Subject: Small robot arm for our bench cells

We build assembly and test cells in which people still load small parts by hand. We want a floor-standing six-axis robot arm with a suction nozzle to take over that work. We would need about 400 a year.

The arm carries 6 kg, gripper included, with the load's centre up to 100 mm in front of the tool flange and 20 mm off its axis. Reach is 707 mm from the upright axis to the wrist centre. From the floor up, the axes must turn at least 300°, 200°, 240°, ±180°, ±120° and ±300°. Speed is at least 300°/s on the first three, 400°/s on the next two and 700°/s at the flange. It must return to a point within 0.05 mm.

Our frames have four M10 threads on a 160 mm square, and two 6 mm dowel holes 190 mm apart across the middle. The foot may cover 230 mm square; higher up, the arm may stand out beyond it. Two fitters carry the arm in, so 50 kg is the limit. Grippers fit ISO 9409-1-31.5-4-M5. The nozzle must reach at least 80 mm beyond the flange, into trays.

The cells are dusty and get splashed: IP54. Our cabinet supplies 200 V servo drives and 24 V. We need two 4 mm air lines and eight signals near the tool, and nothing outside the arm that can snag, except a short tube to the nozzle.

When power fails, the arm must neither drop nor forget its position, and our fitters must be able to maintain that with the arm bolted down. If one of the first three axes runs past its limit at full speed and load, only an easily replaced part may suffer.

I understand that you have moulding, sheet-metal, welding, printing, machining and paint shops, and buy from forges, foundries, extruders, gear makers and motion suppliers.

# The design

**What 6 kg asks of six joints**

The load weighs 59 N. With the arm stretched level, its centre lies 866 mm from the shoulder axis (320 + √(545² + 35²)), which gives 51 N m at J2. The links add roughly 69 N m if I take the upper arm's weight at half its length, so J2 holds about 120 N m. At J3 the load gives 59 × 0.546 = 32 N m and the links about 17, so 49 in all. At J5 the lever is 186 mm: 11 N m, plus a few tenths for a wrist that nearly balances about its axis. J4 sees the same 11 N m when the wrist is bent by 90°.

Repeatability decides the gearing. One arc minute of backlash at the shoulder is 866 × 0.00029 = 0.25 mm at the load, five times what the brief allows, so ordinary planetary gearboxes are out. I take strain-wave units with their own crossed-roller bearings. Rated torque is motor torque × ratio × 0.75, or the reducer's limit if that is lower:

- J1 and J2: 750 W, 2.39 × 80 × 0.75 = 143 N m. A 400 W motor would give J2 only 76.
- J3: 400 W. At a plain 50:1 it gives 48 N m, just short of 49. A 24:32 tooth belt ahead of the reducer makes that 63.
- J4: 100 W, 50:1 and a 24:34 belt, 17 N m.
- J5: 100 W, 50:1, 12 N m against about 11.3. This is the tightest joint.
- J6: 50 W, limited by its reducer to 4.8 N m. The load 20 mm off axis asks for 1.2.

J1 lifts nothing, but it has to swing about 8.6 kg m². Its 395 N m peak gives 46 rad/s².

**Where the joints stand**

The upper arm could hang on one side of the turret or stand between two cheeks. When J1 swings the stretched arm, up to 395 N m tries to tilt the J2 joint. On one cheek, a single roller ring takes all of that. Between two cheeks, the reducer's bearing and a 120 × 150 ball bearing lie 132 mm apart and share it as a pair of 3 kN forces. I choose two cheeks. The right one is a separate casting that centres itself on the ball bearing, so the arm slides in from the right. Its four M6 screws lie 131 mm below the axis, so 3 kN ask each for some 3.2 kN of friction; 17 kN of preload × 0.15 gives 2.5. The cheek therefore needs dowels too, whose size is to be worked out. The elbow sits in a fork for the same reason, with a 6004 bearing on its left.

A J3 motor on the elbow's axis would block the hole that the wiring needs. I put it across the upper arm, 178 mm below the joint, with a 5 mm pitch belt up to a hollow reducer. J4 also has a belt and a hollow reducer. For J5, a motor in line would make the forearm about 96 + 22 + 64 = 182 mm wide. Laid across the forearm 133.5 mm behind the joint, with a 1:1 belt, it fits into 127 mm. J6's motor is in line inside the wrist.

**Fourteen leads inside the arm**

Nothing may hang outside. A hollow J1 would twist the whole bundle by 170° in about 200 mm of base, or 850° a metre. So the J1 motor stands upright on the axis, in a tubular pedestal, and the harness rolls round it as a U-loop of 85 mm radius. At J2 it winds as a clock spring of about 515 mm on a printed drum, and J5 has a small one of 242 mm. At J3 and J4 it goes through acetal tubes in the hollow shafts and does twist: ±138° over 260 mm and ±200° over 300 mm. Jacketed cable would not bear about 670° a metre, so there the cores lie loose and greased. The forearm's part plugs in at a steel shelf under the elbow's cover, because it is a wear part.

**Castings, turned pieces and sheet**

The links are closed, curved boxes with rooms that a cutter cannot reach. At 400 a year I have them sand cast in A356, treated to T6 and machined. Die casting needs tools that this volume does not fill, and the cores would still be a problem. Walls are 8 mm in the turret, 6 in base and upper arm, 4.5 in elbow and forearm and 3.5 in the covers, with 1.5° of draft. Bores and faces are placed so that each casting is machined from a few sides.

Flanges and pulleys are turned from 7075, and the tool flange, J3 stub and stop bush from 42CrMo4. Sheet pieces are laser cut, and the two cable drums are printed in PA12. Motors with brakes and absolute encoders, reducers, belts, bearings and seals are bought.

For IP54, radial seals close J1 to J4. At J1 and J4 their lips run on stainless sleeves, since a lip would wear a cast land. Covers get liquid sealant and the battery hatch a gasket.

**Past the limits**

At 380°/s the stretched, loaded arm carries ½ × 8.6 × 6.6² ≈ 190 J about J1. A 16 mm soft steel pin in a steel bush is meant to bend: about 14 kN over 13 mm is 182 J, so it has to give some 0.6 mm more. The pin is then replaced. J2 lands on pairs of 40 × 20 polyurethane buffers 0.3° past each end. They have to take 150 J at up to 43 kN, which I estimate brings the upper arm's walls to about 150 MPa against a yield of 165. That is too close for an estimate, so the walls must be calculated with the final buffers. J3 has one buffer in front and two smaller ones behind.

**Assembly and service**

Base, J1 reducer and turret go together first, and the J1 motor enters from below. The J2 reducer goes on the left cheek, then come the upper arm, the right cheek, the J2 motor and its drum. The elbow with its J3 and J4 reducers slides into the fork, followed by the J3 motor and belt, the forearm, the harness and the J4 motor. Wrist and flange come next, then the base's plates and the covers, and the nozzle last.

With the plate or cover and J2's cable drum off, four screws free the J1 or J2 motor, complete with its seal and wave generator, while the reducer stays bolted. J2's brake leaves with its motor, so the arm must first rest on its front buffers or in a sling. J1's motor comes out from below, so the arm has to be unbolted for it. Four screws open the battery hatch at the back of the base. The cell is changed with the cabinet on, so the encoders keep their position, and with the stop button locked in, so the arm stays still. The encoders' 5 V comes from the drives, so the stop must leave that on.

**Check against the brief**

- Payload: met as a holding load on every axis but J5, which uses about 94% of its rating before its new seal drags; that drag is to be measured. The 8 mm suction cup itself pulls with 5 N at most, so it is for small parts, and heavy loads need a gripper. J1's bearing must take about 400 N m of tilt, to be confirmed with the supplier.
- Reach: met, 25 + 320 + √(35² + 360²) = 707 mm.
- Travel: met, 340°, 235°, 276°, ±200°, ±135° and ±360°. A fixed side port would wind the nozzle's tube round the stem, and the tube would have to come off for whole turns of J6. So the suction stem has a port that swivels on ball bearings about J6's axis, and the tube stays on.
- Speed: met, 380, 350, 480, 490, 565 and 815°/s. J1's top figure turns its reducer at 5,070 rpm and is for short moves only; 300°/s needs 4,000.
- Repeatability of 0.05 mm: to be tested.
- Mass: met, about 43 kg before harness and grease. The leads, even as 3 m of solid copper, would stay under the 7 kg left to 50.
- Foot: met, 204 mm square, with the 160 mm bolt square and the dowels.
- Tool flange: met, four M5 on 31.5 mm, a 20 mm recess, a 40 mm rim and a 5 mm pin hole. Nozzle tip: met, 108 mm out.
- IP54: missed. The reducer bearings of J5 and J6 have no seal in front of them, only gaps of 0.5 mm. Both must get lip seals, whose room and running faces are to be worked out, and the drag of J5's comes off its spare 0.7 N m. After that the arm is to be tested.
- Supply: met, 200 V motors and 24 V brakes.
- Air and signals: met, two lines and ten signals on the forearm; one of the lines feeds the nozzle while it is fitted.
- Nothing to snag: met for the wiring, which lies inside. Besides the nozzle's tube, two air fittings and a socket stand out of the forearm's top, by about 10 and 15 mm. Bare, these could catch, so a sloping collar is cast round them and rises with them, until no more than about 3 mm of them stands over its rim. Its room is 26 mm wide, which leaves tube and plug free, and two slots drain its floor. The seats of fittings and socket lie 2 to 3 mm deeper and can hold water, so their threads get sealant.
- Power failure: answered by a brake on every motor, which at J3 to J5 holds through the belt, and a battery behind the encoders. The brakes of J2 to J5 must hold 1.5, 0.7, 0.2 and 0.2 N m at rest, which the motors' data sheets have yet to show. Upkeep with the arm bolted down is met for the battery only if the encoders' 5 V outlasts a stop, which is to be checked, and missed for J1's brake, which comes out from below with its motor. Could your frames have a 155 mm opening under the foot, to let it out?
- Overrun: J1 isn't shown. Its pin must bear the whole bend of 13.6 mm without breaking, and stops the arm with 14 kN × 122 mm = 1.7 kN m, four times J2's working tilt. J2's bearings and the cheek's dowels must be checked for that. Then J1 is to be tested, and also how easily a bent pin comes out of its blind seat. J2 is missed: its crash tilts J1's bearing with some 4 kN m (43 kN at 96 mm). That is ten times its working tilt, so J2 must give up some of its 35° of spare travel to taller, softer buffers, sized to the bearing's static rating, which the supplier has to name, and then be tested. J3 is missed too. With the load far out it has up to about 100 J, and the front buffer takes about 79. With J4 turned by 15° or more, the forearm reaches the upper arm before that buffer is used up. With J4 near 180°, the collar round the air fittings strikes the buffer's lower edge before the forearm's root does, and its 4 mm wall may break. The shapes leave no more room there, but the travel has 36° to spare, so J3's front limit must come back for a taller buffer that takes 100 J with J4 turned and that the collar cannot strike. That buffer's height and tilt and the new limit are to be worked out. The cheek's dowels, the new buffers of J2 and J3 and the seals of J5 and J6 are not in the model below yet, and hold up its release.

J4 to J6 have only the controller's limits. Base, turret, elbow, left cover and the forearm's collar have heavy places that may hold shrinkage voids, so I want the first castings examined there.

design.py (build123d, millimetres) builds the pieces and their assembly, and ends with product, the parts list, where each made piece names the folder of its shop programs. Its other words: bodies: what moves as one, the first standing still; joins: how the copies of a body hold; joints: a tree, each at 0 in the pose drawn; flexible: thin and springy; couples: gears, screws, belts and cables; cables: drawn only; order: each copy with the way it comes from, and how far; show: about six seconds of the product at work; stands: false if it is held, hung or bolted down; mounted: what a wall, door or bench holds; yearly: how many are made in a year; spec: the ratings, loads, sizes and flows of such a product; drives: what moves each axis; tools: tool points with their payload; unit: two parts of one bought reducer or screw; tolerances: datums, sizes and fits that matter, by piece. Part 1 of 5:

FILE: design.py
"""Six-axis industrial robot arm: 6 kg payload, 707 mm reach, with a suction nozzle.

Each link is drawn in its own frame: X forward, Y to the robot's left, Z up, with the upper arm upright and the forearm level.
"""
import functools
import math
from collections import namedtuple

from build123d import *


X, Y, Z = Vector(1, 0, 0), Vector(0, 1, 0), Vector(0, 0, 1)

# ---------------------------------------------------------------- axes
SHOULDER_X, SHOULDER_Z = 25, 380
ARM_LENGTH, ELBOW_RISE, FORE_LENGTH, WRIST_LENGTH = 320, 35, 360, 85
POSE = {"J1": -69, "J2": 48, "J3": 118, "J4": 0, "J5": 14, "J6": 45}  # J3 counts from the stretched arm
RANGE = {"J1": (-170, 170), "J2": (-100, 135), "J3": (-120, 156), "J4": (-200, 200), "J5": (-135, 135), "J6": (-360, 360)}

BASE = Rot(0, 0, -90)
TURRET = BASE * Rot(0, 0, POSE["J1"])
ARM = TURRET * Pos(SHOULDER_X, 0, SHOULDER_Z) * Rot(0, POSE["J2"], 0)
ELBOW = ARM * Pos(0, 0, ARM_LENGTH) * Rot(0, POSE["J3"] - 90, 0)
FORE = ELBOW * Pos(0, 0, ELBOW_RISE) * Rot(POSE["J4"], 0, 0)
WRIST = FORE * Pos(FORE_LENGTH, 0, 0) * Rot(0, POSE["J5"], 0)
HAND = WRIST * Pos(WRIST_LENGTH, 0, 0) * Rot(POSE["J6"], 0, 0)

# ---------------------------------------------------------------- shop sizes
DRAFT, COVER_WALL, COVER_GAP = 1.5, 3.5, 0.3
FIT, CLOSE_FIT, FLOAT, LEAD_IN = 0.04, 0.02, 1, 0.5  # a pilot's play comes off the shaft; a support bearing's inner ring has that much room along its axis
PILOT_FIT = 0.01  # the pilots that centre a motor on its reducer: they add up to 0.015 off centre at J1 and J2, whose Oldham hubs take 0.05, and to 0.01 at J6, whose rigid hub takes 0.02
BORE_GRIP, LIP_PRESS = 0.02, 0.2  # bearing seats are N7; a seal's lip and rim are pressed in
REAM_STOCK, DRILL_POINT = 0.1, 0.3
EDGE_BREAK = 0.3  # on edges that a hand meets; the castings get it in the tumbler or on the mill, and are drawn without it
PITCH = {3: 0.5, 4: 0.7, 5: 0.8, 6: 1.0, 8: 1.25, 10: 1.5}
CLEARANCE = {3: 3.4, 4: 4.5, 5: 5.5, 6: 6.6, 8: 9, 10: 11}
CAP_HEAD = {3: 5.5, 4: 7, 5: 8.5, 6: 10, 8: 13, 10: 16}
COUNTERBORE = {3: 6.5, 4: 8, 5: 10, 6: 11, 8: 15, 10: 18}
HEX_KEY = {3: 2.5, 4: 3, 5: 4, 6: 5, 8: 6, 10: 8}

Flat = namedtuple("Flat", "axis level limit", defaults=[None])  # all beyond level is milled off; limit: only beyond this second (axis, level)
Seat = namedtuple("Seat", "floor axis d height fit", defaults=[False])  # a bore that opens along axis; fit: H7 with a lead-in
Spigot = namedtuple("Spigot", "floor axis d height reach")  # a round that is left standing, cleared out to the radius reach
Pocket = namedtuple("Pocket", "floor axis size radius height")  # a rounded rectangle that opens along axis
Notches = namedtuple("Notches", "points ways axis width height")  # seats for screw heads, open toward a cover's edge
Holes = namedtuple("Holes", "points axis d depth kind thread length sink rise", defaults=["drilled", 0, 0, 0, 0])
BackFace = namedtuple("BackFace", "floor axis cutter width reach side")  # faced from behind, through a bore, by a disc cutter whose centre goes out to reach, and sideways to side
Pad = namedtuple("Pad", "point axis run buffer")  # a buffer's cast seat; run: how far its recess is drawn out along X to drain


def frame(point, axis):
    """The plane at a point that looks along one of the link's axes."""
    return Plane(origin=point, x_dir=Z if abs(axis.X) > 0.5 else X, z_dir=axis)


def bolt_circle(centre, axis, pcd, count, start=0):
    return [frame(centre, axis).from_local_coords(Vector(pcd / 2, 0).rotate(Axis.Z, start + k * 360 / count)) for k in range(count)]


def rectangle_of(centre, axis, across_x, across_y):
    return [frame(centre, axis).from_local_coords((i * across_x / 2, j * across_y / 2)) for i, j in ((1, 1), (-1, 1), (-1, -1), (1, -1))]


def on_side(places, y):
    return [Vector(x, y, z) for x, z, *_ in places]


def cover_screws(places, y, m, depth, height, wide=None):
    """A side cover's notches and holes; a place is x, z and the angle toward the edge."""
    points, axis = on_side(places, y), Y * math.copysign(1, y)
    return {"notches": Notches(points, [X.rotate(Axis.Y, -angle) for _, _, angle in places], axis, wide or COUNTERBORE[m], height), "screws": clear(points, axis, m, depth)}


def clear(points, axis, m, depth, rise=0, sink=None):
    """Clearance holes under screw heads; with rise, counterbored from so far above the head's seat."""
    return Holes(points, axis, CLEARANCE[m], depth, "drilled", sink=(sink or COUNTERBORE[m]) if rise else 0, rise=rise)


def tapped(points, axis, m, length, through=False, pitch=None, rise=0, sink=0):
    pitch = pitch or PITCH[m]
    return Holes(points, axis, round(m - pitch, 1), length if through else length + 3 * pitch, "tapped through" if through else "tapped", (m, pitch), length, sink, rise)


def bottom_tapped(points, axis, m, length):
    """Blind, with a flat floor, where the far face must stay tight."""
    return tapped(points, axis, m, length)._replace(kind="tapped flat", depth=length + 1.5 * PITCH[m])


def reamed(points, axis, d, depth, through=False):
    return Holes(points, axis, d, depth, "reamed through" if through else "reamed")


def zero_mark(point, axis, d=3):
    """One of a joint's two dimples, which line up with the upper arm upright, the forearm level and the other joints at 0"""
    return Holes([point + axis * 0.5], axis, d, 1.2, "dimpled")


def zero_groove(edge, way):
    """J4's zero is read by a groove across the seam; this is the half that runs out to one link's edge."""
    return Notches([edge - way * 4 - Y], [way], Y, 3, 3)


def buffer_pad(x, y, z, tilt, run):
    return Pad(Vector(x, y, z), Z.rotate(Axis.Y, tilt), run, LARGE_BUFFER)


def buffer_threads(pads):
    return {f"buffer {k}": tapped([pad.point], pad.axis, 6, BUFFER_STUD + 2) for k, pad in enumerate(pads, 1)}


def o_ring_groove(bore, face, way):
    r = bore / 2
    return [(r - 0.2, face), (r - 0.2, face + way * 1.15), (r + 1.9, face + way * 1.15), (r + 1.9, face)]


# ---------------------------------------------------------------- bought drives
# The motors have the standard flanges; they are ordered with short keyed shafts and angled plugs, the 750 W one with three tapped holes in its back, and the 50 W one with a shaft seal.
Servo = namedtuple("Servo", "frame flange stator brake encoder pilot pcd screw collar collar_end shaft shaft_end key end_screw")
SERVO_750 = Servo(80, 8, 60, 36, 26, 70, 90, 5, 22, 12, 19, 32, 6, 5)
SERVO_400 = Servo(60, 6, 54, 30, 24, 50, 70, 4, 17, 9, 14, 19.5, 5, 4)
SERVO_100 = Servo(40, 5, 43, 28, 20, 30, 46, 3, 10, 9.5, 8, 17, 3, 3)
SERVO_50 = SERVO_100._replace(stator=35)
SERVO_PILOT, SERVO_BACK_PCD, SERVO_BACK_THREAD = 2.5, 68, 7

# Hat-type strain wave units: the input ring holds the circular spline, the larger output ring the flexspline.
Hat = namedtuple("Hat", "spline ring_d ring_length ring_pcd ring_screw pilot out_d out_length out_pcd out_screw bore shaft shaft_start ratio")
HAT_32 = Hat(82, 118, 22, 100, 5, 84, 142, 20, 132, 6, 0, 0, 0, 80)
HAT_25 = Hat(64, 90, 22, 77, 4, 66, 110, 12, 102, 4, 29, 40, 0, 50)
HAT_17 = Hat(44, 64, 20, 54, 3, 44, 80, 12, 72, 4, 19, 25, -20, 50)
HAT_PILOT, HAT_25_BOSS, HAT_25_SHAFT_PCD = 2, 6, 34.5
# Ultra-flat cup-type units; J5's has the gear set of size 17 in a housing that is made to order
Cup = namedtuple("Cup", "spline body_d body_end flange_d flange_start flange_end pcd out_d length out_pcd out_screw floor ratio")
CUP_17 = Cup(43, 54, 19.5, 66, 3, 9, 60, 40, 22, 24, 4, 14, 50)
CUP_14 = Cup(35.5, 55, 24, 55, 0, 24, 49, 38, 25, 14, 3, 16, 50)
CUP_14_PILOT, CUP_14_PILOT_DEPTH = 22, 1.5
Dowel = namedtuple("Dowel", "d length place depth")  # it clocks a reducer's output, and stands so deep in it
J4_DOWEL, J5_DOWEL, J6_DOWEL = Dowel(4, 10, Y * 36, 5), Dowel(4, 10, Y * 16, 5), Dowel(3, 8, X * -14.5, 4)

Bearing = namedtuple("Bearing", "bore outside width")
BEARING_J2, BEARING_J3, BEARING_J5 = Bearing(120, 150, 16), Bearing(20, 42, 12), Bearing(50, 62, 6)
# The slim seals of J1, J2 and J4 are moulded to order.
SEAL_MOTOR, SEAL_J1, SEAL_J2 = Bearing(22, 35, 7), Bearing(196, 204, 6), Bearing(142, 150, 5)
SEAL_J3, SEAL_J4 = Bearing(90, 115, 9), Bearing(88, 100, 5)
O_RING_INPUT, O_RING_OUTPUT, O_RING_CARRIER, O_RING_CORD = 87, 110, 78, 1.5
O_RING_J6_MOTOR, O_RING_J6_REDUCER = 34, 38  # they shut J6's grease room on both faces of the wrist nose's floor, inside all its holes
O_RING_CENTRE = 0.4  # a face seal's middle lies that deep in its groove
WEAR_WALL, WEAR_PRESS = 0.3, 0.08  # the lips of J1 and J4 run, greased, on ground stainless sleeves that come with the seals and are pressed on the cast lands
# Solid polyurethane buffers; squeezed by 40%, 95 Shore A takes 4.4 J a cm3, and 60 Shore D about 7
Buffer = namedtuple("Buffer", "d high shore")
LARGE_BUFFER, SMALL_BUFFER, BUFFER_STUD, BUFFER_ROOM = Buffer(40, 20, "95 Shore A"), Buffer(30, 15, "60 Shore D"), 6, 3
BUFFER_WALL, BUFFER_RIM = 6, 22  # the cast wall round a buffer's recess, and how far it rises over the seat

# HTD belts and their pulleys; a groove to ISO 13050 has its depth, its root's and its tips' radius, and its flanks' angle
Belt = namedtuple("Belt", "pitch length width back line depth root tip flank")
BELT_J3, BELT_J4 = Belt(5, 500, 9, 1.7, 0.57, 2.16, 1.56, 0.48, 6), Belt(3, 165, 6, 1.2, 0.38, 1.28, 0.91, 0.3, 9)
BELT_J5 = BELT_J4._replace(length=339)
TEETH_J3, TEETH_J4, TEETH_LARGE, TEETH_SMALL = 32, 34, 24, 24
PULLEY_FLANGE = 1.6


def tip_radius(belt, teeth):
    return teeth * belt.pitch / (2 * math.pi) - belt.line


def centres(belt, small, large):
    """Centre distance at which the belt is taut."""
    free, step = belt.length - (small + large) * belt.pitch / 2, (large - small) * belt.pitch / math.pi
    return (free + math.sqrt(free ** 2 - 2 * step ** 2)) / 4


CENTRES_J3, CENTRES_J4, CENTRES_J5 = centres(BELT_J3, TEETH_LARGE, TEETH_J3), centres(BELT_J4, TEETH_SMALL, TEETH_J4), centres(BELT_J5, TEETH_SMALL, TEETH_SMALL)

# ---------------------------------------------------------------- the harness's section
# Its leads lie in three rows. Each has its diameter and its place along the rows and across them; the outer ones leave first.
Lead = namedtuple("Lead", "d along across")
STEP, ROW = 2.05, 3.55
LEADS = {"J2 power": Lead(6, 8.7, -2.1), "J2 encoder": Lead(3.5, 10, 3), "J3 power": Lead(5, -8.9, -2), "J3 encoder": Lead(3.5, -9.9, 2.3), "earth": Lead(2.5, -5, -2.9),
         "J4 power": Lead(4, -3 * STEP, ROW), "J4 encoder": Lead(3.5, 3 * STEP, ROW), "J5 power": Lead(4, -STEP, ROW), "J5 encoder": Lead(3.5, STEP, ROW),
         "J6 power": Lead(3.5, -2 * STEP, 0), "J6 encoder": Lead(3.5, -STEP, -ROW), "user": Lead(4, 0, 0), "air 1": Lead(4, STEP, -ROW), "air 2": Lead(4, 2 * STEP, 0)}
BUNDLE, SMALL_BUNDLE = (10.8, 23.5), (10.8, 12.2)  # as a holder's strap squeezes all of it, and the forearm's part
HOLDER_WALL, HOLDER_WIDE, HOLDER_FLOOR, HOLDER_FOOT, HOLDER_REACH = 1.5, 8, 4, 2, 8
HOLDER_CENTRE, SMALL_HOLDER_CENTRE = (HOLDER_FLOOR + high / 2 for _, high in (BUNDLE, SMALL_BUNDLE))
CLAMP_WIDE, CLAMP_HIGH, CLAMP_STRIP, CLAMP_THICK, CLAMP_HOLES, CLAMP_LENGTH = 20, 14.5, 10, 1.5, 35, 43
SLEEVE_GRIP, SLEEVE_PRESS = 1.7, 0.3  # a sleeve's opening lies that far outside the leads' centres, which is inside their skins
SLEEVE_CENTRE = (CLAMP_HIGH + SLEEVE_PRESS) / 2
SLEEVE = [(3 * STEP, ROW), (-3 * STEP, ROW), (-STEP, -ROW), (STEP, -ROW), (4.5, -2.6)]  # J4's leads and all beyond
SMALL_SLEEVE = [(2 * STEP, 0), (STEP, ROW), (-STEP, ROW), (-2 * STEP, 0), (-STEP, -ROW), (STEP, -ROW), (4.5, -2.6)]  # the forearm's
WRIST_LEADS, PACK = {"J6 power": Lead(3.5, -2.75, 0), "J6 encoder": Lead(3.5, 0.75, 0), "earth": Lead(2, 3.5, 0)}, (3.3, 8.8)  # they cross J5 in one row

# ---------------------------------------------------------------- skins
# A row is one section: its two edges in the side view (x, z, x, z), its width to the left and to the right, and how full it is (0 round, 1 square).
FOOT_ROWS = [(-r, z, r, z, r, r, full) for z, r, full in ((-6, 102, 0.88), (14, 102, 0.88), (20, 101.5, 0.66), (28, 101, 0.27), (38, 100, 0.05), (48, 98, 0))]
BOX_TOP = 184
BOX_ROWS = [(x, 10, x, BOX_TOP, 56, 56, 1) for x in (-125, -60)]
TURRET_ROWS = [(rear, z, front, z, 106, right, full) for z, rear, front, right, full in (
    (198, -106, 106, 106, 0), (222, -106, 106, 106, 0), (240, -101, 105, 106, 0.02), (256, -86, 97, 107, 0.2), (272, -72, 89, 110, 0.5),
    (298, -66, 83, 115, 0.76), (322, -64, 90, 117, 0.86), (350, -63, 106, 117, 0.9), (372, -62, 112, 117, 0.9), (380, -62, 112, 117, 0.9))]
ARM_ROWS = [(*edges, left, 100, full) for *edges, left, full in (
    (-86, 0, 86, 0, 68, 0.9), (-86, 12, 85, 12, 68, 0.9), (-86, 36, 78, 36, 68, 0.9), (-87, 70, 58, 68, 68, 0.9), (-87, 108, 38, 108, 69, 0.88),
    (-87, 150, 27, 149, 74, 0.86), (-86, 190, 29, 185, 80, 0.86), (-83, 237, 38, 225, 84, 0.86), (-75, 286, 51, 262, 86, 0.86), (-63, 336, 63, 304, 86, 0.86))]
ARM_COVER_ROWS = [(*edges, 10, right, 0.88) for *edges, right in (
    (-84, 128, 29, 128, 26), (-84, 138, 27, 138, 26), (-84, 150, 24, 149, 26), (-83, 190, 26, 185, 28), (-80, 237, 35, 225, 32), (-72, 285, 48, 263, 35), (-60, 335, 60, 305, 35))]
ELBOW_ROWS = [(48, -35, -58, -2, 52, 52, 0.75), (52, -32, -69, 30, 52, 52, 0.75), (57, -29, -62, 70, 52, 52, 0.75), (62, -27, -39, 96, 52, 52, 0.75), (68, -26, 5, 103, 52, 52, 0.72),
              (76, -26, 52, 102, 52, 52, 0.6), (89, -23, 85, 96, 53, 53, 0.3), (106, -19, 106, 90, 54, 54, 0.04), (121, -19, 121, 89, 54, 54, 0)]
FORE_ROWS = [(x, -half, x, half, left, right, full) for x, half, left, right, full in (
    (106, 54, 54, 54, 0), (126, 54, 54, 55, 0.05), (150, 55.5, 57, 60, 0.33), (185, 57, 59, 65, 0.52), (225, 58, 60, 67, 0.6),
    (275, 56, 60, 67, 0.65), (322, 50, 60, 67, 0.72), (FORE_LENGTH, 44, 60, 67, 0.78))]
WRIST_ROWS = [(x, -half, x, half, wide, wide, full) for x, half, wide, full in (
    (-29, 28, 30, 0.75), (0, 31, 30.5, 0.6), (24, 33, 32.5, 0.28), (40, 33, 33, 0.02), (50, 33, 33, 0))]

# ---------------------------------------------------------------- drive flange of J1 and J2
# Its bore passes the wave generator: four screws free the motor, which comes out with the seal carrier and the generator on it.
FLANGE_D, FLANGE_THICK, FLANGE_PCD, FLANGE_NECK, FLANGE_RECESS, SEAL_SEAT = 146, 10, 134, 116, 3, 4.5
FLANGE_PLAY = 0.06  # H7/f7; the J2 support bearing's clearance and sliding fit take up what that puts it off centre
CARRIER_D, CARRIER_COLLAR, CARRIER_STEP, CARRIER_END = 81, 82.5, 1.5, FLANGE_THICK + 1.8
DRIVE_FLANGE_PROFILE = [((CARRIER_COLLAR + 0.2) / 2, 0), ((FLANGE_D - FLANGE_PLAY) / 2, 0, LEAD_IN), ((FLANGE_D - FLANGE_PLAY) / 2, FLANGE_THICK, LEAD_IN),
                        ((HAT_32.pilot - PILOT_FIT) / 2, FLANGE_THICK), ((HAT_32.pilot - PILOT_FIT) / 2, CARRIER_END, LEAD_IN), (CARRIER_D / 2, CARRIER_END),
                        (CARRIER_D / 2, CARRIER_STEP, 0.4), ((CARRIER_COLLAR + 0.2) / 2, CARRIER_STEP)]
CARRIER_BLANK = [(SERVO_750.pilot / 2, 0, LEAD_IN), (CARRIER_COLLAR / 2, 0), (CARRIER_COLLAR / 2, CARRIER_STEP), ((CARRIER_D - PILOT_FIT) / 2, CARRIER_STEP),
                 ((CARRIER_D - PILOT_FIT) / 2, CARRIER_END, LEAD_IN), (SEAL_MOTOR.outside / 2, CARRIER_END, LEAD_IN), (SEAL_MOTOR.outside / 2, SEAL_SEAT), (15, SEAL_SEAT), (15, 3), (SERVO_750.pilot / 2, 3)]
CARRIER_GROOVE = (CARRIER_D / 2 - 0.8 * O_RING_CORD, 7, 9.2)
DRIVE_FLANGE_CUTS = {
    "casting": clear(bolt_circle(Z * FLANGE_THICK, Z, FLANGE_PCD, 8, 22.5), Z, 6, FLANGE_THICK),
    "reducer": clear([p for k, p in enumerate(bolt_circle(Z * FLANGE_THICK, Z, HAT_32.ring_pcd, 16)) if k % 4 != 2], Z, 5, FLANGE_THICK),  # none under the motor's corners
    "motor": bottom_tapped(bolt_circle(Vector(), -Z, SERVO_750.pcd, 4, 45), -Z, 5, 7.2)}  # the input O-ring lies over them

# ---------------------------------------------------------------- base
BASE_R, BASE_TOP, BASE_WALL, FOOT_TOP, FOOT_SQUARE, FOOT_SINK = 101, 204, 6, 16, 160, 22
J1_RING, J1_LAND = Z * 178, 6  # the seal's lip runs on a land that reaches up into the turret
J1_FLANGE = J1_RING - Z * FLANGE_THICK
SOLE_TOP, PEDESTAL_R, PEDESTAL_HEAD_R, PEDESTAL_WINDOW, WALL_OPENING = 18, 64, 77, (40, 34, 12), 84  # the pedestal is a tube that stands on the sole
BOTTOM_D, BOTTOM_THICK, BOTTOM_SEAT, BOTTOM_PCD = 150, 2, 4.5, 138
# The box's back has two milled windows: the connector plate closes the lower one, and the battery hatch the upper one
PANEL, HATCH, BOX_END, WINDOW_STOCK = Vector(-118, 0, 51), Vector(-118, 0, 123), 123, 2
PANEL_HIGH, HATCH_HIGH, PANEL_WIDE, PANEL_THICK, PANEL_RIM = 74, 68, 100, 4, 9
PANEL_WINDOW, HATCH_WINDOW, WINDOW_CORNER, GASKET_THICK, GASKET_SEAT = (62, 78), (56, 78), 6, 2, 1.7
PANEL_SCREWS, HATCH_SCREWS, PANEL_EARTH = [(x, y) for x in (-25, 28) for y in (-44.5, 44.5)], [(x, y) for x in (-23, 23) for y in (-44.5, 44.5)], (15, 44.5)
# The turret's tab meets the stop pin at 170.3 degrees. The pin is soft steel and is meant to bend: 14 kN at 22 mm above its steel bush, over 13 mm,
# take the 190 J of the stretched arm with 6 kg at top speed. Tab and lug stay under 150 MPa, and the pin alone is renewed after such a crash
STOP_SEAT, STOP_D, STOP_LENGTH, STOP_SOCKET, STOP_SLEEVE, STOP_BUSH_D, BUSH_PRESS = Vector(-122, 0, 186), 16, 60, 26, 20, 32, 0.05
STOP_LUG, STOP_LUG_HALF = [(97, 154), (150, 154), (150, STOP_SEAT.Z + 2), (97, STOP_SEAT.Z + 2)], 36
STOP_BUSH_PROFILE = [(STOP_D / 2, -STOP_SOCKET), ((STOP_BUSH_D + BUSH_PRESS) / 2, -STOP_SOCKET, 1), ((STOP_BUSH_D + BUSH_PRESS) / 2, 0, LEAD_IN), (STOP_D / 2, 0, 1)]
EARTH_POINT, EARTH_WASHER, EARTH_TAG = Vector(85, 0, SOLE_TOP).rotate(Axis.Z, 212), 0.5, 0.8
LOOP_R, HOLDER_ANGLE, FILM_THICK, FILM_ARC = 86.5, 255, 0.5, (210, 150)  # the waist loop's radius, its fixed end, and the film that it slides on
BASE_CUTS = {
    "sole": Flat(-Z, 0),
    "bottom plate": Seat(Z * BOTTOM_SEAT, -Z, BOTTOM_D + 1, BOTTOM_SEAT),
    "bottom screws": tapped(bolt_circle(Z * BOTTOM_SEAT, -Z, BOTTOM_PCD, 6), -Z, 4, 9),
    "dowels": reamed([Vector(0, y, 0) for y in (-95, 95)], -Z, 6, 9)._replace(kind="reamed to the point"),
    "top": Flat(Z, BASE_TOP + J1_LAND),
    "seal land": Spigot(Z * BASE_TOP, Z, SEAL_J1.bore - 2 * WEAR_WALL + WEAR_PRESS, J1_LAND, BASE_R + 3),
    "flange seat": Seat(J1_FLANGE, Z, FLANGE_D, FLANGE_RECESS, True),
    "flange screws": tapped(bolt_circle(J1_FLANGE, Z, FLANGE_PCD, 8, 22.5), Z, 6, 12),
    "foot bolts": clear(rectangle_of(Z * FOOT_TOP, Z, FOOT_SQUARE, FOOT_SQUARE), Z, 10, FOOT_TOP, rise=24, sink=FOOT_SINK),
    "stop face": Seat(STOP_SEAT, Z, STOP_BUSH_D + 3, 3),
    "stop": Seat(STOP_SEAT - Z * STOP_SOCKET, Z, STOP_BUSH_D, STOP_SOCKET, True),
    "holder": tapped([Vector(LOOP_R, HOLDER_REACH, SOLE_TOP).rotate(Axis.Z, HOLDER_ANGLE)], Z, 3, 7),
    "earth": tapped([EARTH_POINT], Z, 4, 7),
    "zero mark": zero_mark(Vector(0, -BASE_R, BASE_TOP - 6), -Y),
    "panel": Flat(-X, -PANEL.X, (-Z, -HATCH.Z - HATCH_HIGH / 2 - 0.5)),
    "panel window": Pocket(PANEL + X * (PANEL_RIM + 1), -X, PANEL_WINDOW, WINDOW_CORNER, PANEL_RIM + 1),
    "hatch window": Pocket(HATCH + X * (PANEL_RIM + 1), -X, HATCH_WINDOW, WINDOW_CORNER, PANEL_RIM + 1),
    "hatch screws": tapped([frame(HATCH, -X).from_local_coords(p) for p in HATCH_SCREWS], -X, 4, PANEL_RIM, through=True),
    "panel screws": tapped([frame(PANEL, -X).from_local_coords(p) for p in PANEL_SCREWS], -X, 4, PANEL_RIM, through=True),
    "outside earth": tapped([frame(PANEL, -X).from_local_coords(PANEL_EARTH)], -X, 4, PANEL_RIM, through=True)}

# Connector plate, in its own frame: x up, y to the left, z outward. There are 15 mm between the coupling rings of the two plugs
Socket = namedtuple("Socket", "place flange holes body barrel pins")
POWER_SOCKET, ENCODER_SOCKET = Socket(Vector(-11, 19), 39.7, 31.75, 33.3, 34.9, 21), Socket(Vector(16, -24), 31, 24.6, 23.8, 25.4, 26)  # MIL-DTL-26482 shells 22 and 16
SOCKETS, SOCKET_SEAT, SOCKET_BACK = (POWER_SOCKET, ENCODER_SOCKET), 2.4, 10  # on their gaskets
USER_SOCKET, AIR_INLETS = Vector(-18, -22), [Vector(23, 8), Vector(23, 22)]
PANEL_TOP = Z * PANEL_THICK
PANEL_CUTS = {
    "socket screws": tapped([p for s in SOCKETS for p in rectangle_of(s.place + PANEL_TOP, Z, s.holes, s.holes)], Z, 3, PANEL_THICK, through=True),
    "air": tapped([p + PANEL_TOP for p in AIR_INLETS], Z, 8, PANEL_THICK, through=True, pitch=1),
    "user socket": tapped([USER_SOCKET + PANEL_TOP], Z, 12, PANEL_THICK, through=True, pitch=1)}
# The battery hatch, in a like frame, brings cell and board out on their lead, with the robot bolted down and every encoder plugged
BATTERY, BATTERY_SIZE, BATTERY_HOLES = Vector(14, 0), (24, 54, 17), 62
BOARD, BOARD_SIZE, BOARD_HOLES, BOARD_THICK, STANDOFF_LENGTH, STANDOFF_D = Vector(-13, 0), (26, 66), (18, 58), 1.6, 8, 4.2
HATCH_CUTS = {
    "battery screws": tapped([BATTERY + PANEL_TOP + Y * (way * BATTERY_HOLES / 2) for way in (-1, 1)], Z, 3, PANEL_THICK, through=True),
    "standoffs": reamed(rectangle_of(BOARD + PANEL_TOP, Z, *BOARD_HOLES), Z, STANDOFF_D, PANEL_THICK, through=True)}

# ---------------------------------------------------------------- turret, right cheek and cover
SHOULDER = Vector(SHOULDER_X, 0, SHOULDER_Z)
TURRET_LOW, TURRET_WALL, TURRET_LEDGE, TURRET_FLOOR, CHEEK_IN, CHEEK_OUT = 205, 8, 226, 270, 72, 82
J2_RING = Y * 40  # in the upper arm's frame
J2_FLANGE = J2_RING - Y * FLANGE_THICK
HAT_32_LENGTH = HAT_32.ring_length + HAT_32.out_length
J1_OUTPUT, J2_OUTPUT = J1_RING + Z * HAT_32_LENGTH, SHOULDER + J2_RING + Y * HAT_32_LENGTH
GREASE_ROOM, OUTPUT_RECESS = 104, 6
FLOOR = [(-140, 245), (-47, TURRET_FLOOR), (70, TURRET_FLOOR), (88, 258.5), (102, 245.5), (107, 240), (160, 240)]  # clears the upper arm to 5 degrees past J2's range
STOP_TAB, STOP_TAB_HALF = [(96, 208), (133, 208), (133, 216), (96, 244)], 10.5
STOP_TAB_FLARE, STOP_TAB_ROOT, STOP_RIB = 11, 36, ((70, 110), (-20, 20), (J1_OUTPUT.Z - 1, 262))  # the tab's root flares round the pin's sleeve, and a rib backs it
TURRET_PAD, PAD_SIZE, PAD_HOLES = Vector(-4, 108, 230), (52, 20), 30
CHEEK_BOLTS = [(x, z) for x in (-32, 32) for z in (238, 259)]
TURRET_COVER_SCREWS = [(103, 383, 0), (22, 458, 90), (-53, 383, 180), (-52, 303, 180), (68, 303, -15), (-50, 236, 180), (50, 236, 0)]
TURRET_COVER_SEAT, RISER, TURRET_HOLDER_ANGLE = 86, Vector(-4, -88.7, TURRET_LEDGE), 293  # the harness comes up through the ledge there
CHEEK_HOLDER, CHEEK_EARTH = Vector(-34, -CHEEK_OUT, 330), Vector(16, -CHEEK_OUT, 246)
# The upper arm meets a pair of buffers 0.3 degrees past each end of its range. Over 7 mm of stroke, at up to 43 kN, they take the 150 J of the stretched arm, its rotor and 6 kg
# at top speed, before metal meets at 5 degrees. The reducers are inspected after any crash into a stop
J2_PADS = [buffer_pad(x, y, z, tilt, run) for x, z, tilt, run in ((-46.7, 258.1, -12.5, -40), (69.2, 255.3, 27, 40)) for y in (-23, 23)]


def either_side(centre, spacing):
    return [centre + X * (way * spacing / 2) for way in (-1, 1)]


TURRET_CUTS = {
    "lip": Flat(-Z, -TURRET_LOW),
    "seal": Seat(Z * (TURRET_LOW + SEAL_J1.width), -Z, SEAL_J1.outside, SEAL_J1.width, True),
    "J1 seat": Seat(J1_OUTPUT, -Z, HAT_32.out_d, OUTPUT_RECESS, True),
    "J1 screws": tapped(bolt_circle(J1_OUTPUT, -Z, HAT_32.out_pcd, 12, 15), -Z, 6, 12),
    "cable way": Pocket(RISER + Vector(3, 0.7, 1), -Z, (38, 15), 6, 8),
    "holder": tapped([Vector(LOOP_R, HOLDER_REACH, J1_OUTPUT.Z).rotate(Axis.Z, TURRET_HOLDER_ANGLE)], -Z, 3, TURRET_LEDGE - J1_OUTPUT.Z, through=True),
    "cheek face": Flat(-Y, CHEEK_IN, (Z, TURRET_LEDGE)),
    "J2 seat": Seat(J2_OUTPUT, -Y, HAT_32.out_d, J2_OUTPUT.Y - CHEEK_IN, True),
    "J2 screws": tapped(bolt_circle(J2_OUTPUT, -Y, HAT_32.out_pcd, 12, 15), -Y, 6, 12),
    "cheek bolts": tapped(on_side(CHEEK_BOLTS, -CHEEK_IN), -Y, 6, 12),
    "pad": Flat(Y, TURRET_PAD.Y),
    "pad holes": tapped(either_side(TURRET_PAD, PAD_HOLES), Y, 5, 7),
    "zero mark": zero_mark(Vector(0, -106, TURRET_LOW + 11), -Y),
    **buffer_threads(J2_PADS)}
# The cheek has no dowels: it centres itself on the J2 support bearing, whose inner ring slides on it, and is bolted there.
HUB_HALF, CHEEK_BORE, CHEEK_SHOULDER = 70, 113, 128
CHEEK_CUTS = {
    "outside": Flat(-Y, CHEEK_OUT),
    "bore": Seat(SHOULDER - Y * (HUB_HALF - BEARING_J2.width - 1), -Y, CHEEK_BORE, CHEEK_OUT - HUB_HALF + BEARING_J2.width + 1, True),
    "cover screws": tapped(on_side(TURRET_COVER_SCREWS, -CHEEK_OUT), -Y, 4, CHEEK_OUT - CHEEK_IN, through=True),
    "holder": tapped([CHEEK_HOLDER - Z * HOLDER_REACH], -Y, 3, 6),
    "earth": tapped([CHEEK_EARTH], -Y, 4, 5.8),
    "spigot end": Flat(Y, BEARING_J2.width - HUB_HALF),
    "bearing seat": Spigot(SHOULDER - Y * (HUB_HALF + FLOAT), Y, BEARING_J2.bore - FIT, BEARING_J2.width + FLOAT, 72),
    "inside": Spigot(SHOULDER - Y * CHEEK_IN, Y, CHEEK_SHOULDER, CHEEK_IN - HUB_HALF - FLOAT, 195),
    "bolts": clear(on_side(CHEEK_BOLTS, -CHEEK_IN), Y, 6, CHEEK_OUT - CHEEK_IN),
    "zero mark": zero_mark(SHOULDER + Vector(84.5, -77, 0), X),
    "foot": Flat(-Z, -TURRET_LEDGE - COVER_GAP)}
TURRET_COVER_CUTS = {
    "rim": Flat(Y, -CHEEK_OUT),
    "foot": Flat(-Z, -TURRET_LEDGE - COVER_GAP),
    **cover_screws(TURRET_COVER_SCREWS, -TURRET_COVER_SEAT, 4, TURRET_COVER_SEAT - CHEEK_OUT, 26)}

# ---------------------------------------------------------------- upper arm and its cover
J3_CENTRE = Z * ARM_LENGTH
ARM_WALL, HUB_R, FORK_HALF = 6, 83, 56
FORK_FLOOR, HOOD = [(-95, 156.5), (-60, 178.5), (24, 202), (42, 186)], ((-38, 16), 28, 6)  # the floor, and the hood over the harness: its x, its side, its rise
# The floor is scooped for the elbow's nose and the turning forearm (radius, distance from J3), out to these angles of J3
FORE_SWEEP, FORE_ROOT_D, J3_OVERRUN = [(0, 85), (62, 85), (56, 104), (56, 121), (60.5, 137), (67, 157), (72.5, 187), (76, 230), (76, 320), (0, 320)], 114, (-124.5, 161.5)
# J3's buffers stop forearm, rotor and 6 kg from top speed. Behind, the elbow's nose and the forearm's root meet a pair that lean toward them.
# In front the forearm's root meets one; with J4 turned away from 0, the forearm reaches the upper arm before that buffer's stroke is used, and near 180 the fittings' collar strikes the buffer first
NOSE_CONTACT, NOSE_R, NOSE_PAD_LEAN = 117, 56.5, 38


def nose_pad(way):
    outward, folded = Z.rotate(Axis.X, way * NOSE_PAD_LEAN), RANGE["J3"][0] - 90
    point = Vector(NOSE_CONTACT, 0, ELBOW_RISE) + outward * (NOSE_R + SMALL_BUFFER.high)
    return Pad(J3_CENTRE + point.rotate(Axis.Y, folded), -outward.rotate(Axis.Y, folded), 0, SMALL_BUFFER)


J3_PADS = [buffer_pad(12.5, 0, 182, 81, 20), nose_pad(-1), nose_pad(1)]
# Where the J2 buffers land, the walls are padded and ribbed. Each pad or rib is its outline in the side view, and its right and left end
ARM_RIBS = [([(-100, 66), (-80, 66), (-75, 76), (-75, 116), (-80, 126), (-100, 126)], -80, 90), ([(-100, 85), (-72, 85), (-48, 90), (-48, 101), (-72, 106), (-100, 106)], -80, 90),
            ([(54, 66), (40, 78), (21, 112), (19, 150), (19, 175), (70, 175), (70, 66)], -80, 90), ([(60, 94), (19, 97), (19, 121), (60, 124)], -80, 90),
            ([(60, 62), (30, 80), (5, 108), (5, 200), (60, 200)], -23, -13), ([(60, 50), (5, 76), (5, 200), (60, 200)], 19, 29)]
J3_SADDLE = [([(-72, 146), (-38, 146), (-38, 200), (-72, 200)], -80, 90), ([(-40, 168), (30, 168), (30, 210), (-40, 210)], -22.5, 30)]  # the fork's floor is solid down to the J3 motor
POCKET_FLOOR, POCKET_START, J3_MOTOR_X, J3_MOTOR_DECK = 61, 110, -28, 58
J3_MOTOR = Vector(J3_MOTOR_X, -J3_MOTOR_DECK, ARM_LENGTH - math.sqrt(CENTRES_J3 ** 2 - J3_MOTOR_X ** 2))
J3_RING = Y * -54  # from the elbow's centre
J3_FLANGE_D, J3_FLANGE_PILOT, J3_FLANGE_PCD, J3_FLANGE_STEP, J3_FLANGE_THICK, J3_FLANGE_BORE = 106, 88, 97, 8, 12, 54
J3_SEAT, J3_FLANGE_TURN = J3_CENTRE + J3_RING - Y * J3_FLANGE_STEP, 36  # turned so that each span of the belt passes between two screws
LARGE_PLATE, LARGE_PLATE_THICK, LARGE_PLATE_SLOTS = (84, 60, 14), 4, (73, 32, 3)  # the slots' spacing and travel
SMALL_PLATE, SMALL_PLATE_THICK, SMALL_PLATE_SLOTS = (67, 40, 15), 3, (56, 12, 4)
STUB_FLOOR, ARM_PAD = 67, J3_CENTRE + Y * 88
ARM_COVER_SCREWS = [(20, 124, 0), (21, 196, -10), (33, 240, -20), (47, 280, -20), (56, 333, 15), (-9, 377, 100), (-51, 347, 155),
                    (-66, 287, 170), (-75, 228, 175), (-78, 180, 180), (-77, 124, 180)]
ARM_COVER_SEAT, ARM_COVER_CORNERS = 80, [((-55, 106.5), -111.5), ((16, 106.5), -36)]  # its lower corners clear the turret's cheek: a point and the angle toward the edge
J2_WEB = 14
# The pulley guard lies on the pocket's floor, between the belt's spans: x toward the motor, z outward
BELT_WAY = Plane(J3_CENTRE - Y * POCKET_FLOOR, Vector(J3_MOTOR.X, 0, J3_MOTOR.Z - ARM_LENGTH), -Y)
SHIELD_R, SHIELD_HOLE, SHIELD_HIGH, SHIELD_THICK, RAMP, RAMP_WIDE, ARM_CLAMP = 31, 29, 19, 1.5, (38, 75), 28, 90
ARM_CUTS = {
    "right face": Flat(-Y, HUB_HALF),
    "bearing shoulder": Seat(Y * (BEARING_J2.width - HUB_HALF + 8), -Y, 142, BEARING_J2.width + 8),
    "bearing seat": Seat(Y * (BEARING_J2.width - HUB_HALF), -Y, BEARING_J2.outside - 2 * BORE_GRIP, BEARING_J2.width, True),
    "J3 seat": Seat(J3_SEAT, -Y, J3_FLANGE_D + 1, HUB_HALF + J3_SEAT.Y),
    "J3 bore": Seat(J3_CENTRE - Y * (FORK_HALF - 2), -Y, J3_FLANGE_PILOT, 2 - FORK_HALF - J3_SEAT.Y, True),
    "J3 screws": tapped(bolt_circle(J3_SEAT, -Y, J3_FLANGE_PCD, 8, J3_FLANGE_TURN), -Y, 4, -FORK_HALF - J3_SEAT.Y, through=True),
    "stub": Seat(J3_CENTRE + Y * STUB_FLOOR, -Y, BEARING_J3.bore, STUB_FLOOR - FORK_HALF, True),
    "motor deck": Pocket(J3_MOTOR, -Y, (LARGE_PLATE[0] + 2, LARGE_PLATE[1] + LARGE_PLATE_SLOTS[2] + 1), LARGE_PLATE[2], HUB_HALF - J3_MOTOR_DECK),
    "plate screws": tapped(rectangle_of(J3_MOTOR, -Y, *LARGE_PLATE_SLOTS[:2]), -Y, 4, 10.5),
    "clamp screws": tapped([BELT_WAY.from_local_coords((ARM_CLAMP, way * CLAMP_HOLES / 2)) for way in (-1, 1)], -Y, 3, POCKET_FLOOR - FORK_HALF, through=True),
    "cover screws": tapped(on_side(ARM_COVER_SCREWS, -HUB_HALF), -Y, 4, 8),
    "hub face": Seat(Y * HUB_HALF, Y, 2 * HUB_R + 4, 3),
    "flange way": Seat(J2_FLANGE + Y * FLANGE_RECESS, Y, FLANGE_D + 1, HUB_HALF - J2_FLANGE.Y - FLANGE_RECESS),
    "seal": Seat(Y * (HUB_HALF - SEAL_J2.width), Y, SEAL_J2.outside, SEAL_J2.width, True),
    "flange seat": Seat(J2_FLANGE, Y, FLANGE_D, FLANGE_RECESS),
    "flange screws": tapped(bolt_circle(J2_FLANGE, Y, FLANGE_PCD, 8, 22.5), Y, 6, J2_FLANGE.Y - J2_WEB, through=True),
    "pad": Flat(Y, ARM_PAD.Y),
    "stub screw": tapped([ARM_PAD], Y, 6, ARM_PAD.Y - STUB_FLOOR, through=True),
    "pad holes": tapped(either_side(ARM_PAD, PAD_HOLES), Y, 4, 6),
    "J2 zero mark": zero_mark(Vector(83.2, -65, 0), X),
    "J3 zero mark": zero_mark(J3_CENTRE + Vector(-64.5, -62, 0), -X),
    **buffer_threads(J3_PADS)}
ARM_COVER_CUTS = {
    "rim": Flat(Y, -HUB_HALF),
    **cover_screws(ARM_COVER_SCREWS, -ARM_COVER_SEAT, 4, ARM_COVER_SEAT - HUB_HALF, 21)}

# The cable drum stands on the J2 motor's back: x forward, y along the arm, z outward. Its ring lines the cheek's bore
DRUM_BORE, DRUM_WALL, DRUM_FLOOR, DRUM_LEG, DRUM_SEAT, DRUM_LINER = 56.4, 1.5, 8, 9, 3, (CHEEK_BORE - 3, 20)
DRUM_BACK = J2_FLANGE - Y * (SERVO_750.flange + SERVO_750.stator + SERVO_750.brake)
DRUM_CENTRE = DRUM_BACK.Y + CHEEK_OUT + HOLDER_CENTRE
DRUM_WINDOW, TIE_ANGLE, TIE_WIDE, TIE_THICK = (-19, 48), 80, 4.8, 1.2
DRUM_SCREWS = clear(bolt_circle(Z * DRUM_SEAT, Z, SERVO_BACK_PCD, 3, 90), Z, 3, DRUM_SEAT, rise=DRUM_FLOOR + DRUM_WALL - DRUM_SEAT)

# J3's turned pieces stand on the reducer's input face, z toward the elbow
J3_FLANGE_PROFILE = [(J3_FLANGE_BORE / 2, -J3_FLANGE_THICK, LEAD_IN), (J3_FLANGE_D / 2, -J3_FLANGE_THICK, LEAD_IN), (J3_FLANGE_D / 2, -J3_FLANGE_STEP),
                     ((J3_FLANGE_PILOT - FIT) / 2, -J3_FLANGE_STEP), ((J3_FLANGE_PILOT - FIT) / 2, 0, LEAD_IN), ((HAT_25.pilot - FIT) / 2, 0),
                     ((HAT_25.pilot - FIT) / 2, 1.8, LEAD_IN), (J3_FLANGE_BORE / 2, 1.8, LEAD_IN)]
J3_FLANGE_CUTS = {
    "reducer": clear(bolt_circle(Z * -7.5, -Z, HAT_25.ring_pcd, 8, 22.5), -Z, 4, 7.5, rise=J3_FLANGE_THICK - 7.5, sink=7.5),
    "arm": clear(bolt_circle(Z * -J3_FLANGE_THICK, -Z, J3_FLANGE_PCD, 8, J3_FLANGE_TURN), -Z, 4, J3_FLANGE_THICK - J3_FLANGE_STEP)}
LARGE_PULLEY_WIDE, LARGE_PULLEY_RIM, J3_PULLEY_RIM, LARGE_WASHER = 11, 42, 54, 1.5
SMALL_PULLEY_WIDE, SMALL_PULLEY_RIM, SMALL_WASHER, RETAINER_D = 8, 26, 1, 16
J3_BELT_START = J3_MOTOR_DECK + SERVO_400.collar_end + J3_RING.Y  # from the reducer's face to the pulleys' flanges
J3_PULLEY_END, J3_PULLEY_SEAT = -J3_BELT_START - LARGE_PULLEY_WIDE, -15
J3_PULLEY_PROFILE = [(20.75, J3_PULLEY_END), (tip_radius(BELT_J3, TEETH_J3), J3_PULLEY_END), (tip_radius(BELT_J3, TEETH_J3), -J3_BELT_START - PULLEY_FLANGE),
                     (J3_PULLEY_RIM / 2, -J3_BELT_START - PULLEY_FLANGE), (J3_PULLEY_RIM / 2, -J3_BELT_START), (22.5, -J3_BELT_START), (22.5, 1.5, LEAD_IN),
                     (HAT_25.shaft / 2, 1.5, LEAD_IN), (HAT_25.shaft / 2, 0), (HAT_25.bore / 2, 0), (HAT_25.bore / 2, J3_PULLEY_SEAT), (20.75, J3_PULLEY_SEAT)]
J3_PULLEY_CUTS = {"screws": clear(bolt_circle(Z * J3_PULLEY_SEAT, -Z, HAT_25_SHAFT_PCD, 4, 45), -Z, 3, -J3_PULLEY_SEAT)}


def motor_pulley_profile(belt, teeth, bore, wide, rim):
    tip = tip_radius(belt, teeth)
    return [(bore / 2, 0, 0.3), (rim / 2, 0), (rim / 2, PULLEY_FLANGE), (tip, PULLEY_FLANGE), (tip, wide), (bore / 2, wide, 0.3)]


LARGE_PULLEY_PROFILE = motor_pulley_profile(BELT_J3, TEETH_LARGE, SERVO_400.shaft, LARGE_PULLEY_WIDE, LARGE_PULLEY_RIM)
SMALL_PULLEY_PROFILE = motor_pulley_profile(BELT_J5, TEETH_SMALL, SERVO_100.shaft, SMALL_PULLEY_WIDE, SMALL_PULLEY_RIM)
KEYWAY = {19: 2.8, 14: 2.3, 8: 1.4}  # DIN 6885 hub depths

# ---------------------------------------------------------------- elbow and its cover
ELBOW_WALL, ELBOW_HALF, DRUM_R, ELBOW_NOSE, ELBOW_DECK, ELBOW_STEP = 4.5, 53, 63, 115, 64, 65
J4_CENTRE = Z * ELBOW_RISE
J3_OUTPUT = J3_RING + Y * (HAT_25.ring_length + HAT_25.out_length)
J3_WEB, GUARD_J3_SEAT, GUARD_J3_START, GUARD_J3_END = 9, 26, -13.5, -5
J4_RING_X, J4_FLANGE_THICK, J4_FLANGE_D, J4_FLANGE_PCD, J4_FLANGE_BORE, J4_SHOULDER, J4_SHOULDER_BORE = 106, 8, 96, 88, 38, 10, 78
J4_RING = J4_CENTRE + X * J4_RING_X
J4_FLANGE = J4_RING - X * J4_FLANGE_THICK
J4_MOTOR = J4_CENTRE + X * (ELBOW_STEP - SMALL_PLATE_THICK) + Z * CENTRES_J4
J3_BEARING = Y * (ELBOW_HALF - BEARING_J3.width)
J4_PLATE_ROW = J4_MOTOR + Vector(SMALL_PLATE_THICK, 0, -SMALL_PLATE_SLOTS[1] / 2)
ELBOW_CLAMP = J4_CENTRE + Vector(-16, 22, -SLEEVE_CENTRE)  # on a bridge between the reducer's cup and the bearing's boss
ELBOW_HOLDER, ELBOW_EARTH = Vector(-4, 4, -50), Vector(14, 41, ELBOW_DECK)
# The harness is parted on a shelf under the J4 motor. The forearm's leads end in sockets in it, and the main harness is plugged in from above
SHELF, SHELF_THICK, SHELF_SCREWS = Z * -1, 3, [Vector(59, 9), Vector(59, 31)]
SHELF_OUTLINE = [(16, 2), (64, 2), (64, 43), (31, 43), (31, 28), (16, 28)]

BREAKS = {"J5 encoder": Vector(35, 9), "J6 encoder": Vector(23, 21), "user": Vector(35, 21), "air 1": Vector(23, 9), "air 2": Vector(47, 9)}
BREAK_D, BREAK_BACK, BREAK_THREAD, BREAK_PLUG = 10, 9, 9, (3.5, 19)  # from the shelf's underside
# The motor and brake cores of J5 and J6 share one latching crimp connector of the Micro-Fit 3.0 pattern. Its ears snap into a window, round which the shelf is thinned
CRIMP, CRIMP_PITCH, CRIMP_WINDOW, CRIMP_SEAT, CRIMP_PANEL = Vector(47, 28.5), 3, (7.1, 22.9), (9, 26.5), 2
CRIMP_SOCKET, CRIMP_PLUG, CRIMP_NOSE = (6.8, 21.8), (6.8, 18.8), (5.4, 17.4)
CRIMP_BACK, CRIMP_FLOOR, CRIMP_CATCH, CRIMP_FACE, CRIMP_TOP = 7, 4, 7, 10, 18  # from the shelf's underside
CRIMP_ARM, CRIMP_BARB, CRIMP_PLAY = 3, 0.5, 0.05  # the width of ears and latch, and how far they catch
CRIMP_LEADS = {name: CRIMP + Y * (way * 1.5 * CRIMP_PITCH) for name, way in (("J5 power", -1), ("J6 power", 1))}
SHELF_CUTS = {
    "sockets": tapped([p + Z * SHELF_THICK for p in BREAKS.values()], Z, 8, SHELF_THICK, through=True, pitch=1),
    "ear seat": Pocket(CRIMP + Z * CRIMP_PANEL, Z, CRIMP_SEAT, 3.5, SHELF_THICK - CRIMP_PANEL)}
ELBOW_COVER_SCREWS, ELBOW_COVER_SEAT = [(x, y) for x in (-30, 40) for y in (-42, 42)], 82
ELBOW_CUTS = {
    "right face": Seat(Y * -ELBOW_HALF, -Y, 2 * DRUM_R + 4, 3),
    "reducer way": Seat(J3_RING + Y * HAT_25.ring_length, -Y, HAT_25.out_d + 2.5, ELBOW_HALF + J3_RING.Y + HAT_25.ring_length),
    "seal": Seat(Y * (SEAL_J3.width - ELBOW_HALF), -Y, SEAL_J3.outside, SEAL_J3.width, True),
    "J3 seat": Seat(J3_OUTPUT, -Y, HAT_25.out_d, HAT_25.out_length, True),
    "boss room": Seat(Y * GUARD_J3_START, -Y, 62, GUARD_J3_START - J3_OUTPUT.Y),
    "guard tube": Seat(Y * (GUARD_J3_END + 1), -Y, GUARD_J3_SEAT, GUARD_J3_END + 1 - GUARD_J3_START, True),
    "J3 screws": tapped(bolt_circle(J3_OUTPUT, -Y, HAT_25.out_pcd, 8, 22.5), -Y, 4, J3_WEB, through=True),
    "left face": Seat(Y * ELBOW_HALF, Y, 2 * DRUM_R + 4, 3),
    "bearing shoulder": Seat(J3_BEARING - Y * 5, Y, 36, BEARING_J3.width + 5),
    "bearing seat": Seat(J3_BEARING, Y, BEARING_J3.outside - BORE_GRIP, BEARING_J3.width, True),
    "nose": Flat(X, ELBOW_NOSE),
    "J4 seal": Seat(J4_CENTRE + X * (ELBOW_NOSE - SEAL_J4.width), X, SEAL_J4.outside, SEAL_J4.width, True),
    "J4 seat": Seat(J4_FLANGE, X, J4_FLANGE_D, ELBOW_NOSE - SEAL_J4.width - J4_FLANGE.X, True),
    "J4 screws": tapped(bolt_circle(J4_FLANGE, X, J4_FLANGE_PCD, 8, 22.5), X, 4, J4_SHOULDER, through=True),
    "deck": Flat(Z, ELBOW_DECK, (-X, -ELBOW_STEP)),
    "cover screws": tapped([Vector(x, y, ELBOW_DECK) for x, y in ELBOW_COVER_SCREWS], Z, 4, 8.5),
    "plate screws": tapped([J4_PLATE_ROW + Y * (way * SMALL_PLATE_SLOTS[0] / 2) for way in (-1, 1)], -X, 4, 9),
    "clamp screws": tapped([ELBOW_CLAMP + Y * (way * CLAMP_HOLES / 2) for way in (-1, 1)], Z, 3, 6),
    "shelf screws": tapped([SHELF + p for p in SHELF_SCREWS], Z, 3, 7),
    "holder": tapped([ELBOW_HOLDER + X * HOLDER_REACH], Z, 3, 6),
    "earth": tapped([ELBOW_EARTH], Z, 4, 7),
    "J3 zero mark": zero_mark(Vector(-61.7, -48, 0), -X),
    "zero mark": zero_groove(J4_CENTRE + Vector(ELBOW_NOSE, 54, 0), X)}
ELBOW_COVER_CUTS = {
    "rim": Flat(-Z, -ELBOW_DECK),
    "end": Flat(X, ELBOW_STEP - COVER_GAP),
    "notches": Notches([Vector(x, y, ELBOW_COVER_SEAT) for x, y in ELBOW_COVER_SCREWS], [Y * math.copysign(1, y) for _, y in ELBOW_COVER_SCREWS], Z, COUNTERBORE[4], 16),
    "screws": clear([Vector(x, y, ELBOW_COVER_SEAT) for x, y in ELBOW_COVER_SCREWS], Z, 4, ELBOW_COVER_SEAT - ELBOW_DECK)}

# The stub slides into the bearing and the cheek alike; its mouth is tapped for a puller
STUB_LENGTH, STUB_PULLER = STUB_FLOOR - J3_BEARING.Y + FLOAT, tapped([Vector()], -Z, 8, 10)
STUB_PROFILE = [(STUB_PULLER.d / 2, 0), ((BEARING_J3.bore - CLOSE_FIT) / 2, 0, LEAD_IN), ((BEARING_J3.bore - CLOSE_FIT) / 2, STUB_LENGTH, 1), (STUB_PULLER.d / 2, STUB_LENGTH)]
GUARD_PRESS, GUARD_J3_MOUTH, BARB, BARB_PLAY, BARB_LENGTH = 0.08, -POCKET_FLOOR - SHIELD_HIGH - SHIELD_THICK - 0.5, 0.3, 0.5, 3
GUARD_J3_NECK = ((GUARD_J3_SEAT + GUARD_PRESS) / 2, GUARD_J3_START, GUARD_J3_END + BARB_PLAY)
GUARD_J3_TIP = GUARD_J3_NECK[2] + BARB_LENGTH
GUARD_J3_BLANK = [(11, GUARD_J3_MOUTH, 1.5), (13.75, GUARD_J3_MOUTH), (13.75, GUARD_J3_START), (GUARD_J3_SEAT / 2 + BARB, GUARD_J3_START),
                  (GUARD_J3_SEAT / 2 + BARB, GUARD_J3_NECK[2] + 0.5), (GUARD_J3_SEAT / 2 - BARB, GUARD_J3_TIP), (11, GUARD_J3_TIP, LEAD_IN)]

# J4's turned pieces stand on the reducer's input face, z toward the wrist
J4_FLANGE_PROFILE = [(J4_FLANGE_BORE / 2, -J4_FLANGE_THICK, LEAD_IN), ((J4_FLANGE_D - FIT) / 2, -J4_FLANGE_THICK, LEAD_IN), ((J4_FLANGE_D - FIT) / 2, 0, LEAD_IN),
                     ((HAT_17.pilot - FIT) / 2, 0), ((HAT_17.pilot - FIT) / 2, 1.8, LEAD_IN), (J4_FLANGE_BORE / 2, 1.8, LEAD_IN)]
J4_FLANGE_CUTS = {
    "reducer": clear(bolt_circle(Z * -J4_FLANGE_THICK, -Z, HAT_17.ring_pcd, 8, 22.5), -Z, 3, J4_FLANGE_THICK),
    "elbow": clear(bolt_circle(Z * -J4_FLANGE_THICK, -Z, J4_FLANGE_PCD, 8, 22.5), -Z, 4, J4_FLANGE_THICK)}
J4_PULLEY_END = J4_MOTOR.X + SERVO_100.collar_end + 0.5 - J4_RING_X
J4_PULLEY_HUB, J4_PULLEY_GRIP, J4_SET_SCREWS = 36, 8, (X, Y)
J4_PULLEY_PROFILE = [(9.75, J4_PULLEY_END, LEAD_IN), (tip_radius(BELT_J4, TEETH_J4), J4_PULLEY_END), (tip_radius(BELT_J4, TEETH_J4), J4_PULLEY_END + SMALL_PULLEY_WIDE),
                     (J4_PULLEY_HUB / 2, J4_PULLEY_END + SMALL_PULLEY_WIDE), (J4_PULLEY_HUB / 2, HAT_17.shaft_start + J4_PULLEY_GRIP, LEAD_IN),
                     (HAT_17.shaft / 2, HAT_17.shaft_start + J4_PULLEY_GRIP, LEAD_IN), (HAT_17.shaft / 2, HAT_17.shaft_start), (9.75, HAT_17.shaft_start)]
J4_SET_SCREW_Z, J4_SHAFT_FLAT = HAT_17.shaft_start + J4_PULLEY_GRIP / 2, 12
J4_PULLEY_CUTS = {f"set screw {k}": tapped([way * (J4_PULLEY_HUB / 2) + Z * J4_SET_SCREW_Z], way, 3, 6, through=True) for k, way in enumerate(J4_SET_SCREWS, 1)}

# ---------------------------------------------------------------- forearm and its covers
J5_CENTRE = X * FORE_LENGTH
FORE_START, FORE_WALL, FORE_DECK, FORE_STEP, SLOT_HALF, SLOT_START = 116, 4.5, 42, 134, 35, 272
J4_OUTPUT = X * (J4_RING_X + HAT_17.ring_length + HAT_17.out_length)
FORE_WEB, FORE_WEB_STOCK, FORE_WEB_BORE, J4_LAND = 8, 2, 50, 5  # the seal's lip runs on a land that reaches into the elbow
GUARD_J4_SEAT, GUARD_J4_FLANGE, GUARD_J4_MOUTH = 54, 2, 68  # the guard tube's flange is shut in between the web and the reducer
J4_OUTPUT_SCREWS, J4_WASHER = [p for p in bolt_circle(J4_OUTPUT, X, HAT_17.out_pcd, 12, 15) if abs(p.Y) < 30], (4.3, 9, 0.8)  # the eight that a straight driver reaches through the fork
J5_MOTOR = Vector(FORE_LENGTH - CENTRES_J5, -FORE_DECK, 0)
J5_RING = J5_CENTRE - Y * (FORE_DECK + CUP_17.flange_end)
J5_BEARING = J5_CENTRE + Y * (FORE_DECK - BEARING_J5.width)  # in the left cheek
FORK_WINDOW, FORK_PLATE, FORK_PLATE_SCREWS, FORK_PLATE_THICK, FORK_WALL = (80, 60), (104, 63.5), (92, 40), 2, 7
LEFT_COVER_SCREWS = [(x, way * z, way * 90) for x, z in ((146, 37), (204, 45), (267, 45)) for way in (-1, 1)]
RIGHT_COVER_SCREWS = [(x, way * z, way * angle) for x, z, angle in ((148, 38, 90), (210, 46, 90), (312, 43, 85), (396, 15, 25)) for way in (-1, 1)]
FORE_COVER_SEAT, CHEEK_SCREWS, CHEEK_SCREW_SEAT, CHEEK_SCREW_SINK, RING_GROOVE = 45.5, [(304, -10), (304, 10)], 52, 13, (20, 31, 57.5)
AIR_OUTLETS, TOOL_SOCKET, FITTING_WALL = [Vector(x, 0, 55) for x in (170, 190)], Vector(213, 0, 56), 48
FORE_CLAMP = Vector(170, -11, 0)  # on a post that stands on the right wall, past the guard tube's end
CLIP_SCREW, CLIP_CENTRE, CLIP_WALL, CLIP_WIDE = Vector(278, FORE_DECK, -17), (9, 6), 1.5, 7  # holds the wrist's leads
